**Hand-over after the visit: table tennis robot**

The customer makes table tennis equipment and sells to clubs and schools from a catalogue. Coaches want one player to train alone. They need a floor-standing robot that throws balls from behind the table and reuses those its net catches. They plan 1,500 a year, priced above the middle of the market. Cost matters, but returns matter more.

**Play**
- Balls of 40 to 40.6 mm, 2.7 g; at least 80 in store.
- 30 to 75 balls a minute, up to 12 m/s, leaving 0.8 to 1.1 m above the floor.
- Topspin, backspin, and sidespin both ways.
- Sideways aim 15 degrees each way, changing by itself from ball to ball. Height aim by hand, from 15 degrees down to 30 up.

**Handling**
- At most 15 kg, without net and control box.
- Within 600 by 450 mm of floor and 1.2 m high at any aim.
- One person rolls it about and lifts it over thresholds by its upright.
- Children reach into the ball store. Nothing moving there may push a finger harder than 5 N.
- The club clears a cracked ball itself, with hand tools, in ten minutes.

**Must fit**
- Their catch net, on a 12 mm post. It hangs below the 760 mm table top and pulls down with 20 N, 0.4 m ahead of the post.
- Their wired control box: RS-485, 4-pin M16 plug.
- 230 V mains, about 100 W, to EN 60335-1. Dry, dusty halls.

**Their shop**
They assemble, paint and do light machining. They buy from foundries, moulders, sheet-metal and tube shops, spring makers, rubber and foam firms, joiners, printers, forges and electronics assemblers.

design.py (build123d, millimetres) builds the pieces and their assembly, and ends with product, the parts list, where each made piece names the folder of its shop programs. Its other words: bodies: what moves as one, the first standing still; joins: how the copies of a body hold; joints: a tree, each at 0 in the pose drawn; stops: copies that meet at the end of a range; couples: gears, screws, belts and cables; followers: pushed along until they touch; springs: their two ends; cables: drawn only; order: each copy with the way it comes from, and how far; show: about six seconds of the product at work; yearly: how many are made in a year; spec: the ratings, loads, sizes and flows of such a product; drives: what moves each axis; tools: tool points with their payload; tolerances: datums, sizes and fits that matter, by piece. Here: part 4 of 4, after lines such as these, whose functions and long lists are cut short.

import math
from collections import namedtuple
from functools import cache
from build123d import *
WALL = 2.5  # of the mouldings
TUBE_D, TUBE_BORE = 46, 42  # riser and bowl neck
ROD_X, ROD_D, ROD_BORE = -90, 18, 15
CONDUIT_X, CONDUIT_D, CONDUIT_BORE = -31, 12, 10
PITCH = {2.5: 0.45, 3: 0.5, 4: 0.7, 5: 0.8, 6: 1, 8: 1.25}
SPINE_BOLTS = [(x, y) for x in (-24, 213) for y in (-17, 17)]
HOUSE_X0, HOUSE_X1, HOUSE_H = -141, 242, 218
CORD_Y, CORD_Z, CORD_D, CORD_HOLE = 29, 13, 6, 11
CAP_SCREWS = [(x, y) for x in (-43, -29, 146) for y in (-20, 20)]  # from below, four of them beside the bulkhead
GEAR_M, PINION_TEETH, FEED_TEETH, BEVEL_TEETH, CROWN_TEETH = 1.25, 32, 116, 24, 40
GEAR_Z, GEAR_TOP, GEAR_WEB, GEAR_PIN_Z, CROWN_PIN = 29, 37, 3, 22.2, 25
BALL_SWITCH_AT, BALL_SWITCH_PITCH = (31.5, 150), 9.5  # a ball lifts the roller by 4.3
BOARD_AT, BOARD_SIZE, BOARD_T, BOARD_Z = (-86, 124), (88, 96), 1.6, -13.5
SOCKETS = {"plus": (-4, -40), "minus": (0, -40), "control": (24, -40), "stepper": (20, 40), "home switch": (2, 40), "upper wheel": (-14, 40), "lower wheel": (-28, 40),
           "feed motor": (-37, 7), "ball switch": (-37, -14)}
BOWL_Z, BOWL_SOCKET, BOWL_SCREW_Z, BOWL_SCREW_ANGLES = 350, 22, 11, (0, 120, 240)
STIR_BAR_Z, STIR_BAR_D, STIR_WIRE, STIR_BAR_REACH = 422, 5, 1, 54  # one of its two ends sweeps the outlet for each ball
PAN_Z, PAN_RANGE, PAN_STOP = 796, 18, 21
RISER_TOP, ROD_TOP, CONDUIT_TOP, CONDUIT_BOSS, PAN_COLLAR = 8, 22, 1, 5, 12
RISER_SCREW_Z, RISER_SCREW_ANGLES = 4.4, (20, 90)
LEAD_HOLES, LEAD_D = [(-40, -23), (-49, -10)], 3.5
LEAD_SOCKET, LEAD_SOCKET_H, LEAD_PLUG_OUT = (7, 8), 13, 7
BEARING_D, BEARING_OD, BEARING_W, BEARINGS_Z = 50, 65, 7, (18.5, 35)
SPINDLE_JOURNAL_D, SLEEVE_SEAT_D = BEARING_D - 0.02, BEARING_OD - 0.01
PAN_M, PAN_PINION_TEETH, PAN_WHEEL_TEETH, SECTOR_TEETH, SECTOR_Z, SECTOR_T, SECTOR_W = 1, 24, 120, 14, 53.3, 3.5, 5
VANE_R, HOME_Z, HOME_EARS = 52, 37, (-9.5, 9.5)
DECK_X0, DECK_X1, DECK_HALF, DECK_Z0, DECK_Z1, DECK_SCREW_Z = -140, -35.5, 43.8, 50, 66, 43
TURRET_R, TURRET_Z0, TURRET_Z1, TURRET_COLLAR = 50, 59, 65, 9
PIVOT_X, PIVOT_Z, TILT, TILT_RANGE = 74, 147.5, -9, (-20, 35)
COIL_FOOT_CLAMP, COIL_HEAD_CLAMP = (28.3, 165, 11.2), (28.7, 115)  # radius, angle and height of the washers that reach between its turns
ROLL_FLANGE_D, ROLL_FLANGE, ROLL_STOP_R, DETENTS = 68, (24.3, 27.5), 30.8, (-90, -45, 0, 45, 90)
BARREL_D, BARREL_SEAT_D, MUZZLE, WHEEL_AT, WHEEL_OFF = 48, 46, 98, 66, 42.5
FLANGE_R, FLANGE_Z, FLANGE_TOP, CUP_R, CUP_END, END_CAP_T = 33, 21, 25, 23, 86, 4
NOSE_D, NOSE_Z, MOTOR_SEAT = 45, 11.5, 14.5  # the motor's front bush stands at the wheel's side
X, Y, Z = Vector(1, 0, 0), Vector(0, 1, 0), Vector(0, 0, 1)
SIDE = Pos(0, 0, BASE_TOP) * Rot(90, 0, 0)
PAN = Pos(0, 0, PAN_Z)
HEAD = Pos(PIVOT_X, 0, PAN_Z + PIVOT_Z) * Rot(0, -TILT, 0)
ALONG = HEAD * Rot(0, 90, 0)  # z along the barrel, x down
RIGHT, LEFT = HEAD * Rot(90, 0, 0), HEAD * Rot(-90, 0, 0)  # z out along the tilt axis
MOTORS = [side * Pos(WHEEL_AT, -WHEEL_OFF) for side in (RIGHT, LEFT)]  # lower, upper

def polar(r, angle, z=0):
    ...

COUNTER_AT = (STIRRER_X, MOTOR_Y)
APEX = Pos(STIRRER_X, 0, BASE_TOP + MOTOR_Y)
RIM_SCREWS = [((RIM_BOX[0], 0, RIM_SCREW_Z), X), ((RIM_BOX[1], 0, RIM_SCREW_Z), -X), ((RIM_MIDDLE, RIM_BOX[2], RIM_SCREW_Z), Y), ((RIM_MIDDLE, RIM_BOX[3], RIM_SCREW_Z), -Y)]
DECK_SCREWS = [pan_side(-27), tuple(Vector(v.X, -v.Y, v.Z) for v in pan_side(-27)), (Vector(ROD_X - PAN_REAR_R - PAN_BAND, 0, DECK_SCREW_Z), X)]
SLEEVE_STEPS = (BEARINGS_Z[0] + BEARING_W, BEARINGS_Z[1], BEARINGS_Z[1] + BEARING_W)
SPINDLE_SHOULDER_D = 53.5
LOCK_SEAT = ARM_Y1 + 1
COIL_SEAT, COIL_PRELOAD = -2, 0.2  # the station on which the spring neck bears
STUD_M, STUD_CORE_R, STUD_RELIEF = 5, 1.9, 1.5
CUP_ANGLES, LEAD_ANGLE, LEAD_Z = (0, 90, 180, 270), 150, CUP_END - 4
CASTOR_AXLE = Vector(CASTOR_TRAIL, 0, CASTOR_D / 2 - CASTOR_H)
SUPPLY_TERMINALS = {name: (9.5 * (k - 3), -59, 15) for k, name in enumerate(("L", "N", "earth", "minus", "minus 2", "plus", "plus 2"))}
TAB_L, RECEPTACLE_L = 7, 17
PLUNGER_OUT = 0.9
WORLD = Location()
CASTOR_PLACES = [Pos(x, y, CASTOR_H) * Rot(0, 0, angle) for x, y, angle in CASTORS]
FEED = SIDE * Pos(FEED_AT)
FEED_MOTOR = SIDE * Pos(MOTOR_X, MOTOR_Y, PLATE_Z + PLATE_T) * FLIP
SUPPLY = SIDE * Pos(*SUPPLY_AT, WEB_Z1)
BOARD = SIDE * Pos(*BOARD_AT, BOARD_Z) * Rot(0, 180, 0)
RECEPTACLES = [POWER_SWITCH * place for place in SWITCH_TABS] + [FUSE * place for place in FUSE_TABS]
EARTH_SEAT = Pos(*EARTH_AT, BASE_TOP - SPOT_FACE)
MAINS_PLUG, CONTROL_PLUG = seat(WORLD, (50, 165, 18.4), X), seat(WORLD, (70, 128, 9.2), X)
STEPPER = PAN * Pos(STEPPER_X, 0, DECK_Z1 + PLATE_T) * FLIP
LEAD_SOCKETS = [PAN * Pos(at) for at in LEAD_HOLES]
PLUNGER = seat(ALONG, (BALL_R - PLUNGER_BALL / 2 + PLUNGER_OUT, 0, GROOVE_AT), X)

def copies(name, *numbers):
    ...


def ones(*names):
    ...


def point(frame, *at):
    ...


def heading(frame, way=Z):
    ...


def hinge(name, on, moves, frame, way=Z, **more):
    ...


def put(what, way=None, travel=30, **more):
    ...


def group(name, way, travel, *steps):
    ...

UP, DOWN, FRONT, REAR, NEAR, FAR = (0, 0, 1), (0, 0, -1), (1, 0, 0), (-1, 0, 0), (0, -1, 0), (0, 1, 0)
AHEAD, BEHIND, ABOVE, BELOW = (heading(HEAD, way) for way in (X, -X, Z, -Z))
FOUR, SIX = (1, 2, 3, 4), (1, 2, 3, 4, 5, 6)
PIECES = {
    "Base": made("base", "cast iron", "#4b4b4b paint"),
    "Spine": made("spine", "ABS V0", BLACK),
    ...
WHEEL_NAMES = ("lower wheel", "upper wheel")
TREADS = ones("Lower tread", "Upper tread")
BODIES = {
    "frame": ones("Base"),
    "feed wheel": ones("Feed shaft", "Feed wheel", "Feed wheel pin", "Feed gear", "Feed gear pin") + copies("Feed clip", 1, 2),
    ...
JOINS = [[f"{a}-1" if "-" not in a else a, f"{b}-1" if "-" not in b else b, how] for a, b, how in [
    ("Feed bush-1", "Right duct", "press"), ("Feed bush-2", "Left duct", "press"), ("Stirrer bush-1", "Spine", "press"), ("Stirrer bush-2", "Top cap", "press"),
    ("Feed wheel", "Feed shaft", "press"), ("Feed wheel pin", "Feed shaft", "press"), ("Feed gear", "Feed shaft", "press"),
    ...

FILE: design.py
JOINTS = [
    hinge("pan", "frame", "yoke", PAN * Pos(0, 0, BEARINGS_Z[1]), range=[-PAN_RANGE, PAN_RANGE]),  # counted from the home switch; the deck's ribs stand further out
    hinge("tilt", "yoke", "collar", RIGHT, range=[end - TILT for end in TILT_RANGE], holds_by=["Friction washer-2", "Left arm-1"], after={"tilt lock": 90}),
    {**hinge("tilt lock", "collar", "lock knob", LEFT * Pos(0, 0, LOCK_SEAT), range=[0, 3600], comes_out=True), "type": "screw", "pitch": PITCH[STUD_M]},
    hinge("roll", "collar", "head", ALONG, range=[DETENTS[0], DETENTS[-1]], holds_by=ones("Plunger ball", "Roll sleeve")),
    *[hinge(name, "head", name, place, -Z) for name, place in zip(WHEEL_NAMES, MOTORS)],
    hinge("feed", "frame", "feed wheel", FEED, -Z),
    hinge("feed motor", "frame", "feed pinion", FEED_MOTOR),
    hinge("cluster", "frame", "cluster", SIDE * Pos(*COUNTER_AT, GEAR_Z), -Z),
    hinge("stirrer", "frame", "stirrer", APEX * Pos(0, 0, CROWN_PIN)),
    hinge("pan motor", "frame", "pan pinion", STEPPER, -Z),
    {**hinge("detent", "collar", "detent ball", PLUNGER), "type": "slide", "range": [0, PLUNGER_OUT]},
    *[hinge(f"castor {n}", "frame", f"castor {n}", place) for n, place in zip(FOUR, CASTOR_PLACES)],
    *[hinge(f"castor wheels {n}", f"castor {n}", f"castor wheels {n}", place * Pos(CASTOR_AXLE), Y) for n, place in zip(FOUR, CASTOR_PLACES)],
]
FEED_RATIO, PAN_RATIO = FEED_TEETH / PINION_TEETH, PAN_WHEEL_TEETH / PAN_PINION_TEETH


def carrier_steps(n, out, inside):
    return group(f"carrier {n}", out, 70,
                 put(copies("Wheel carrier", n)), put(copies("Wheel motor", n) + copies("Wheel motor shaft", n), out, 80), put(copies("Wheel motor screw", 2 * n - 1, 2 * n), inside, 25),
                 put(copies("Wheel arbor", n), inside), put(copies("Arbor set screw", n), BEHIND, 12),
                 *group(f"wheel {n}", inside, 30, put(copies("Wheel hub", n)), put([TREADS[n - 1]], out, 25)),
                 put(copies("Wheel washer", n), inside), put(copies("Wheel screw", n), inside), put(copies("Wheel guard", n), inside, 45),
                 put(copies("Guard screw", *range(3 * n - 2, 3 * n + 1)), out, 75), put(copies("Lead tie", n), in_place="tied"),
                 put(copies("Motor cap", n), out), put(copies("Motor cap screw", *range(4 * n - 3, 4 * n + 1)), out)
                 ) + [put(copies("Saddle screw", n) + copies("Lug screw", n), out)]


def cover_steps(side, n, out, inside):
    return group(side + " side", out, 70, put(side + " cover"), put(side + " hood", out), put(copies("Hood screw", 2 * n - 1, 2 * n), inside, 50),
                 put(copies("Badge bezel", n), out), put(copies("Badge", n), out)
                 ) + [put(copies("Cover screw", *range(4 * n - 3, 4 * n + 1)), out, 50)]


ORDER = [
    put("Base"), *[put([f"Castor {part}-{n}" for part in ("stem", "hood", "wheels")], DOWN) for n in FOUR],
    *[put(name, UP) for name in ("Toothed washer", "Earth tag", "Earth washer", "Earth screw")],
    *group("spine", UP, 30, put("Spine"), put("Stirrer bush", DOWN, 15), put(copies("Spine sleeve", *FOUR), DOWN, 10),
           put(copies("Cover insert", *FOUR), NEAR), put(copies("Cover insert", 5, 6, 7, 8), FAR),
           *group("top cap", UP, 30, put("Top cap"), put(copies("Mast insert", *SIX), DOWN), put(copies("Stirrer bush", 2), UP)), put("Top cap screw", UP, 55),
           *[put(copies("Mast screw", n), path=[[0, 0, -16], [0, math.copysign(30, y), 0]]) for n, (_, y) in enumerate(CAP_SCREWS, 1)]),
    put(copies("Spine bolt", *FOUR), DOWN),
    *[put(copies(name, n), path=[[0, 0, 14], [0, math.copysign(30, y), 0]]) for name in ("Spine washer", "Spine nut") for n, (_, y) in zip(FOUR, SPINE_BOLTS)],
    put(ones("Power supply", "Terminal cover"), NEAR, 40), put(copies("Supply screw", *FOUR), FAR), put("Fuse holder", NEAR, 40), put("Fuse holder screw", NEAR, 45),
    put(copies("Receptacle", 5, 6), path=[[-12, 0, 0], [0, -45, 0]]), put("Power switch", REAR), put(copies("Receptacle", *FOUR), FRONT, 12),
    put("Main board", FAR), put(copies("Board screw", *FOUR), FAR), put(copies("Cord bush", 1, 2), REAR), put(ones("Mains plug", "Control plug"), FAR, 60),
    put("Crown gear", NEAR, 60),
    *group("stirrer shaft", UP, 115, put("Stirrer shaft"), put("Stirrer clip", REAR, 15)), put("Crown pin", FRONT, 20),
    *group("feeder", NEAR, 70,
           put("Left duct"), put(copies("Feed bush", 2), FAR), put(copies("Door insert", 1, 2), FAR),
           *group("feed rotor", NEAR, 40, put("Feed shaft"), put("Feed wheel pin", FRONT, 20), put("Feed wheel", FAR)),
           put("Right duct", NEAR, 50), put(copies("Duct screw", 1, 2, 3, 4, 5), NEAR), put("Feed bush", NEAR), put("Feed clip", REAR, 12),
           put("Ball switch", path=[[5.6, 0, 0], [0, -30, 0]]), put(copies("Ball switch screw", 1, 2), NEAR),
           put("Feed gear pin", REAR, 20), put("Feed gear", NEAR), put(copies("Feed clip", 2), REAR, 12),
           put("Cluster pin", NEAR), put("Cluster gear", NEAR, 35),
           *group("feed drive", NEAR, 30, put("Feed motor plate"), put(ones("Feed motor", "Feed motor shaft"), NEAR), put(copies("Feed motor screw", *FOUR), FAR), put("Feed pinion", FAR)),
           put(copies("Plate screw", 1, 2, 3), NEAR, 50)),
    put(copies("Feeder screw", *FOUR), NEAR, 55), put("Jam door", FAR), put(copies("Door screw", 1, 2), FAR), put("Riser collar", path=[[3, 0, 0], [0, 65, 0]]),
    # The feeder floats on its screws until the tubes are in; the collar is clamped last, up against the spine's top
    put(ones("Riser", "Bowl neck", "Rear rod", "Conduit"), UP, 90), put(copies("Tube screw", 1, 2), FAR), put("Pinch screw", NEAR),
    *group("bowl", UP, 70, put("Bowl"), put("Bowl rim", UP), *[put(copies("Rim screw", n), -way) for n, (_, way) in zip(FOUR, RIM_SCREWS)]),
    *[put(copies("Bowl screw", n), polar(1, a), 10) for n, a in enumerate(BOWL_SCREW_ANGLES, 1)],
    put("Stirring bar", path=[[STIR_BAR_REACH + 6, 0, 0], [0, 0, 125]]), put("Bar screw", UP),
    put("Net clamp rear", path=[[-38, 0, 0], [0, -70, 0]]), *group("net socket", FRONT, 30, put("Net clamp front"), put("Net stop pin", NEAR)), put(copies("Clamp screw", 1, 2), FRONT), put(copies("Clamp nut", 1, 2), REAR),
    put(copies("Clamp dome nut", 1, 2), REAR),
    *group("pan unit", UP, 40,
           put("Pan housing"), put(copies("Lead socket", 1, 2), DOWN, 20),
           *group("cartridge", UP, 60, put("Bearing sleeve"), put(copies("Pan bearing outer ring", 2) + copies("Pan bearing inner ring", 2), UP), put("Pan spindle", UP, 45),
                  put("Bearing spacer", DOWN), put(ones("Pan bearing outer ring", "Pan bearing inner ring"), DOWN), put("Spindle circlip", DOWN, 15)),
           put("Sleeve washer", FRONT), put("Sleeve screw", FRONT),
           *group("deck", UP, 45, put("Deck"), put("Home switch", DOWN), put(copies("Home switch screw", 1, 2), DOWN)),
           *[put(copies("Deck screw", n), -way) for n, (_, way) in enumerate(DECK_SCREWS, 1)],
           put("Deck strap", NEAR), put(copies("Strap screw", 1, 2), NEAR), put(copies("Deck strap", 2), FAR), put(copies("Strap screw", 3, 4), FAR), put("Pan sector", UP, 60),
           *group("yoke", UP, 45, put("Turret"), put("Right arm", NEAR), put(copies("Arm screw", 1, 2), NEAR), put(copies("Arm nut", 1, 2), FAR, 5.5), put("Right trim", NEAR),
                  put(copies("Trim clip", 1, 2), FAR, 8),
                  put("Left arm", FAR), put(copies("Arm screw", 3, 4), FAR), put(copies("Arm nut", 3, 4), NEAR, 5.5), put("Left trim", FAR), put(copies("Trim clip", 3, 4), NEAR, 8)),
           put(copies("Turret screw", 1, 2, 3), UP),
           *group("pan drive", UP, 60, put("Stepper plate"), put(ones("Pan stepper", "Pan stepper shaft"), UP), put(copies("Stepper screw", *FOUR), DOWN),
                  put("Pan pinion", DOWN), put("Pinion set screw", REAR, 15)),
           put(copies("Stepper plate screw", *FOUR), UP, 65), put("Stepped cover", UP, 70), put(copies("Stepped cover screw", 1, 2), DOWN, 60)),
    *[put(copies("Riser screw", n), polar(1, a), 25) for n, a in enumerate(RISER_SCREW_ANGLES, 1)],
    put("Spring neck", UP, 40), put("Neck washer", polar(1, COIL_FOOT_CLAMP[1]), 8), put("Neck screw", UP, 15),
    *group("head", AHEAD, 60,
           put("Tilt collar"), put("Collar insert", FAR),
           *group("barrel", AHEAD, 40, put("Barrel"), put("Roll sleeve", BEHIND, 35), put("Roll stop pin", AHEAD, 15),
                  put("Retaining spring", ABOVE), put("Spring screw", ABOVE), *carrier_steps(1, NEAR, FAR), *carrier_steps(2, FAR, NEAR)),
           put("Keeper pin", FAR, 70), put(ones("Ball plunger", "Plunger ball"), BELOW)),
    put(copies("Neck washer", 2), heading(ALONG, polar(1, COIL_HEAD_CLAMP[1])), 4), put(copies("Neck screw", 2), BEHIND, 15),
    put(copies("Friction washer", 1, 2), AHEAD, 24), *group("dial", NEAR, 45, put("Dial pin"), put("Dial", NEAR, 35), put("Dial scale", NEAR)), put("Dial set screw", BEHIND, 12),
    put("Lock stud", FAR), put("Lock washer", FAR), put(ones("Lock knob", "Knob insert"), FAR, 20), put(copies("Lead plug", 1, 2), DOWN, 15),
    *cover_steps("Right", 1, NEAR, FAR), *cover_steps("Left", 2, FAR, NEAR),
]


def cable(d, finish, *stretches):
    """Stretches of (body, frame, points), followed in one smooth run."""
    spots = [(body, (frame * Pos(at)).position) for body, frame, *points in stretches for at in points]
    runs = [(b - a).normalized() for (_, a), (_, b) in zip(spots, spots[1:])]
    ways = [(a + b).normalized() for a, b in zip(runs[:1] + runs, runs + runs[-1:])]
    return {"d": d, "finish": finish, "through": [[body, [round(v, 2) for v in at], [round(v, 3) for v in way]] for (body, at), way in zip(spots, ways)]}


def inside(*points):
    return "frame", SIDE, *points


def terminal(name):
    return "frame", SUPPLY, Vector(SUPPLY_TERMINALS[name]) + (0, -7, 2), SUPPLY_TERMINALS[name]


def socket(name, pin=0):
    """The way into a socket of the board; pin is one contact's distance from its middle."""
    x, y = SOCKETS[name]
    return "frame", BOARD, *[(x, y + pin, BOARD_T + z) for z in (14, 7, 0)]


def backward(stretch):
    return *stretch[:2], *stretch[:1:-1]


def receptacle_way(n):
    return "frame", RECEPTACLES[n - 1], *[(0, 0, z) for z in (RECEPTACLE_L + 3, RECEPTACLE_L - 3, TAB_L)]


def mast_lead(n, side, *over):
    """From the board up the conduit to a socket in the pan housing's floor."""
    return cable(2.5, RUBBER, backward(socket(WHEEL_NAMES[n])),
                 inside((-55 - 8 * n, 178, -36), (-44, 187 + 4 * n, -35), (-32, 192 + 4 * n, -27), (CONDUIT_X, 198 + 3 * n, -10 - 2 * n), (CONDUIT_X, 210, -2 * side), (CONDUIT_X, 230, -2 * side)),
                 ("frame", PAN, (CONDUIT_X, 2 * side, -30), (CONDUIT_X, 2 * side, 1), *over), ("frame", LEAD_SOCKETS[n], (0, 0, LEAD_SOCKET_H + 6), (0, 0, LEAD_SOCKET_H)))


def wheel_lead(n, loop, last):
    """From its plug in a free loop to the motor."""
    return cable(LEAD_D, RUBBER, ("frame", LEAD_SOCKETS[n], (0, 0, -LEAD_PLUG_OUT), (0, 0, -LEAD_PLUG_OUT - 6)), ("frame", WORLD, *loop), ("head", WORLD, *last),
                 ("head", MOTORS[n], *[polar(r, LEAD_ANGLE, LEAD_Z) for r in (CUP_R + 4, CUP_R - 4)], polar(12, 140, MOTOR_SEAT + 63), polar(12, 135, MOTOR_SEAT + 56)))


RUBBER, LIVE, NEUTRAL, EARTH, RED = "black rubber", "brown plastic", "blue plastic", "#9bb52c plastic", "red plastic"
CORD_END, HALF_PITCH = (HOUSE_X0 + 12, CORD_Y, CORD_Z), 1.25  # of the sockets' contacts
EARTH_TAG = [("frame", EARTH_SEAT, (5.6 + x, 0, 17), (5.6, 0, 11.5)) for x in (-2, 2)]

# Mains, 230 V: cord -> two-pole rocker switch -> T 2 A fuse in the live core -> supply, with insulated receptacles on all tabs and a cover over the supply's terminals.
#   The earth core is the longest of the three and lies in a loop; it goes to a screw of its own in the base, and on to the supply.
# 24 V, 4.5 A from the supply to the board (J1, fuse 4 A): a DRV8870 bridge for each wheel motor (1.1 A, J2 and J3, two-core leads up the conduit to the plugs under the pan housing)
#   and for the feed motor (0.6 A, J4), and the A4988 module for the pan stepper (1 A a phase, J5, four-core lead up the rear rod).
#   Each bridge chops its current at a limit set by resistors, and the processor reads its shunt.
#   Wheels: 2 A; they are ramped up one after the other, and one that stays at its limit for a second is switched off.
#   Feed: 0.35 A, which is 1 N m or 20 N on a nipped ball. At that limit the wheel is backed off a quarter pocket, with up to 1.2 A, so that the ball drops in; three such tries stop it.
# 5 V, 0.3 A from the board's converter: processor, home switch (J6, three-core lead up the rear rod), ball switch (J7) and the control box's lead with RS-485 (J8).
# The rocker switch cuts every drive, and the processor stops them all after a second of silence from the control box. The control box is a unit of its own: its lead ends at the plug. Leads that run through a tube get their board plug's housing after threading.
CABLES = [
    cable(CORD_D, RUBBER, ("frame", MAINS_PLUG, (0, 0, 0), (0, 0, -15)),
          ("frame", WORLD, (-5, 135, 25), (-45, 104, 72), (-90, 84, 134), (-123, 69, 154), (-150, 47, 147), (-163, 21, 127), (-164, -3, 106)),
          inside((HOUSE_X0 - 8, CORD_Y, CORD_Z), (HOUSE_X0, CORD_Y, CORD_Z), CORD_END)),
    cable(CORD_D, RUBBER, ("frame", CONTROL_PLUG, (0, 0, 0), (0, 0, -15)),
          ("frame", WORLD, (15, 110, 20), (-30, 88, 60), (-80, 76, 113), (-118, 70, 143), (-144, 57, 144), (-160, 39, 130), (-162, 22, 107)),
          inside((HOUSE_X0 - 8, CORD_Y, -CORD_Z), (HOUSE_X0, CORD_Y, -CORD_Z), (HOUSE_X0 + 12, CORD_Y, -CORD_Z))),
    cable(3, RUBBER, inside((HOUSE_X0 + 12, CORD_Y, -CORD_Z), (-120, 34, -17), (-116, 58, -33), (-115, 76, -37)), socket("control")),
    cable(2, LIVE, inside(CORD_END, (-121, 28, 17), (-108, 26, 27), (-97, 28, 36), (-97, 34, 40)), receptacle_way(1)),
    cable(2, LIVE, backward(receptacle_way(2)), inside((-94, 48, 39), (-89, 36, 33), (-97, 22, 22), (-112, 18, 10), (-115, 19.5, 4)), receptacle_way(5)),
    cable(2, LIVE, backward(receptacle_way(6)), inside((-116, 41, 4), (-118, 48, 11)), terminal("L")),
    cable(2, NEUTRAL, inside(CORD_END, (-120, 31, 15), (-106, 33, 20), (-97, 35, 27), (-98, 36, 33)), receptacle_way(3)),
    cable(2, NEUTRAL, backward(receptacle_way(4)), inside((-98, 48, 31), (-99, 44, 23), (-105, 48, 16)), terminal("N")),
    cable(2, EARTH, inside(CORD_END, (-120, 27, 13), (-104, 27, 17), (-82, 26, 20), (-70, 20, 22), (-76, 10, 23), (-94, 11, 24), (-106, 19, 21), (-112, 20, 16)), EARTH_TAG[0]),
    cable(2, EARTH, backward(EARTH_TAG[1]), inside((-101, 23, 12), (-95, 34, 12), (-96, 48, 14)), terminal("earth")),
    *[cable(2, finish, backward(terminal(name + " 2")), inside((x - 2, 48, 11), (x, 42, 2), (x, 42, -12), (x - 8, 54, -28), (x - 21, 72, -36)), socket(name))
      for name, finish, x in (("plus", RED, -56), ("minus", RUBBER, -62))],
    *[cable(1.6, finish, ("frame", FEED_MOTOR, (-98, -11 * way, -16.5), (-98, -11 * way, -8)),
            inside((50, 181 + 4 * way, 40), (20, 183 + pin, 34), (-36, 194 + pin, 32), (-48, 200 + pin, 18), (-49, 204 + pin, -12), (-48, 199 + pin, -36 - pin), (-43, 176, -40 - pin), (-46, 146, -38 - pin)),
            socket("feed motor", -pin)) for finish, way, pin in ((RED, 1, HALF_PITCH), (RUBBER, -1, -HALF_PITCH))],
    *[cable(1.2, finish, ("frame", SIDE * Pos(*BALL_SWITCH_AT, WALL), (7, 8 * way, 3.2), (13, 8 * way, 7)),
            inside((44, 164 + 4 * way, 24), (20, 174 + pin, 31), (-36, 186 + pin, 35), (-53, 195 + pin, 26), (-55, 204 + pin, -10), (-54, 202 + pin, -38 - pin), (-47, 178, -45 - pin), (-45, 122, -41 - pin)),
            socket("ball switch", -pin)) for finish, way, pin in ((NEUTRAL, 1, HALF_PITCH), (RUBBER, -1, -HALF_PITCH))],
    cable(4, RUBBER, ("frame", PAN, (-97, 0, 107), (-104, 0, 92), (-106, 0, DECK_Z0 + 8), (-102, -1, 42), (ROD_X - 3, -1.5, ROD_TOP + 4), (ROD_X - 2.5, -1.5, 0)),
          inside((ROD_X - 2.5, HOUSE_H + 20, 1.5), (ROD_X - 2.5, HOUSE_H - 6, 1), (-94, 198, -10), (-99, 184, -30), (-104, 170, -36)), socket("stepper")),
    cable(2.5, RUBBER, ("frame", PAN, (-VANE_R, 2.5, HOME_Z - 5.5), (-57, 10, 32), (-75, 12, 37), (ROD_X + 5, 4, ROD_TOP + 9), (ROD_X + 3, 2, ROD_TOP - 2), (ROD_X + 3, 2, 0)),
          inside((ROD_X + 3, HOUSE_H + 20, -2), (ROD_X + 3, HOUSE_H - 6, -2), (-86, 198, -12), (-86, 184, -30), (-86, 170, -35)), socket("home switch")),
    mast_lead(0, -1, (-32, -4, 9), (-38, -9, 15), (-42, -13, 23), (-42, -19, 26)), mast_lead(1, 1, (-34, 3, 9), (-42, 4, 14), (-49, 2, 22), (-51, -5, 25)),
    wheel_lead(0, [(-37, -26, 762), (-25, -33, 732), (0, -42, 711), (25, -50, 719), (34, -55, 757), (29, -58, 815), (36, -64, 857)], [(58, -72, 895), (88, -80, 912)]),
    wheel_lead(1, [(-45, -2, 768), (-36, 9, 751), (-18, 23, 729), (4, 37, 715), (26, 49, 723), (34, 55, 757), (30, 58, 815), (38, 66, 865)], [(62, 76, 915), (95, 82, 950)]),
]

product = {
    "name": "Table tennis ball launcher robot",
    "yearly": 1500,
    "pieces": PIECES,
    "bodies": BODIES,
    "joins": JOINS,
    "joints": JOINTS,
    "stops": [{"joint": "tilt", "at": end - TILT, "between": ones("Tilt collar", "Right arm")} for end in TILT_RANGE]
    + [{"joint": "roll", "at": end, "between": ones("Roll stop pin", "Tilt collar")} for end in (DETENTS[0], DETENTS[-1])],
    "couples": [
        {"follows": "pan motor", "drive": "pan", "ratio": -PAN_RATIO, "between": ones("Pan pinion", "Pan sector")},
        {"follows": "feed motor", "drive": "feed", "ratio": -FEED_RATIO, "between": ones("Feed pinion", "Feed gear")},
        {"follows": "cluster", "drive": "feed motor", "ratio": -1, "between": ones("Cluster gear", "Feed pinion")},
        {"follows": "stirrer", "drive": "cluster", "ratio": BEVEL_TEETH / CROWN_TEETH, "between": ones("Crown gear", "Cluster gear")},
    ],
    "followers": [{"joint": "detent", "between": ones("Plunger ball", "Roll sleeve"), "toward": -1}],
    "springs": [{"copy": "Spring neck-1", "from": ["yoke", point(PAN, 0, 0, TURRET_Z1)], "to": ["collar", point(HEAD, COIL_SEAT, 0, 0)]}],
    "drives": [
        {"joint": "pan", "by": ones("Pan stepper", "Pan stepper shaft"), "rated": 1.2, "peak": 2.2, "speed": 90},
        {"joint": "feed", "by": ones("Feed motor", "Feed motor shaft"), "rated": 2, "peak": 4, "speed": 128},
        *[{"joint": name, "by": copies("Wheel motor", n) + copies("Wheel motor shaft", n), "rated": 0.028, "peak": 0.05, "speed": 48000} for n, name in enumerate(WHEEL_NAMES, 1)],
    ],
    "tools": [{"on": "Barrel-1", "at": point(HEAD, MUZZLE, 0, -TUBE_BORE / 2), "payload_kg": 0.0027}],
    "tolerances": {  # the seats of the pan bearings
        "Pan spindle": {"general": "ISO 2768-mK", "datums": [[SPINDLE_SHOULDER_D / 2 - 1, 0, SLEEVE_STEPS[2]], [SPINDLE_JOURNAL_D / 2, 0, BEARINGS_Z[1]]],
                        "features": [{"at": [SPINDLE_JOURNAL_D / 2, 0, BEARINGS_Z[1]], "size": "js6", "ra": 0.8}]},
        "Bearing sleeve": {"general": "ISO 2768-mK", "datums": [[SLEEVE_SEAT_D / 2 + 2, 0, BEARINGS_Z[0]], [SLEEVE_SEAT_D / 2, 0, BEARINGS_Z[0] + BEARING_W / 2]],
                           "features": [{"at": [SLEEVE_SEAT_D / 2, 0, z + BEARING_W / 2], "size": "JS7", "ra": 0.8} for z in BEARINGS_Z]},
    },
    "cables": CABLES,
    "order": ORDER,
    "show": [
        {"move": {"tilt lock": 180}, "seconds": 0.3},
        {"move": {"tilt": 30}, "seconds": 0.8},
        {"move": {"tilt lock": 0}, "seconds": 0.3},
        {"move": {"pan": PAN_RANGE, "feed": 90, "lower wheel": 1080, "upper wheel": 2160}, "seconds": 1.1, "steady": True},
        {"move": {"pan": -PAN_RANGE, "feed": 270, "lower wheel": 3240, "upper wheel": 6480}, "seconds": 1.6, "steady": True},
        {"move": {"roll": 90}, "seconds": 0.8},
        {"move": {"pan": 0, "feed": 360, "lower wheel": 4320, "upper wheel": 8640}, "seconds": 0.9, "steady": True},
        {"move": {"roll": 0}, "seconds": 0.6},
    ],
    # The mass is that of the robot without its net and control box
    "spec": {"grams": 14600, "size": [None, 406, 1008], "volts": 230, "watts": 100},
}
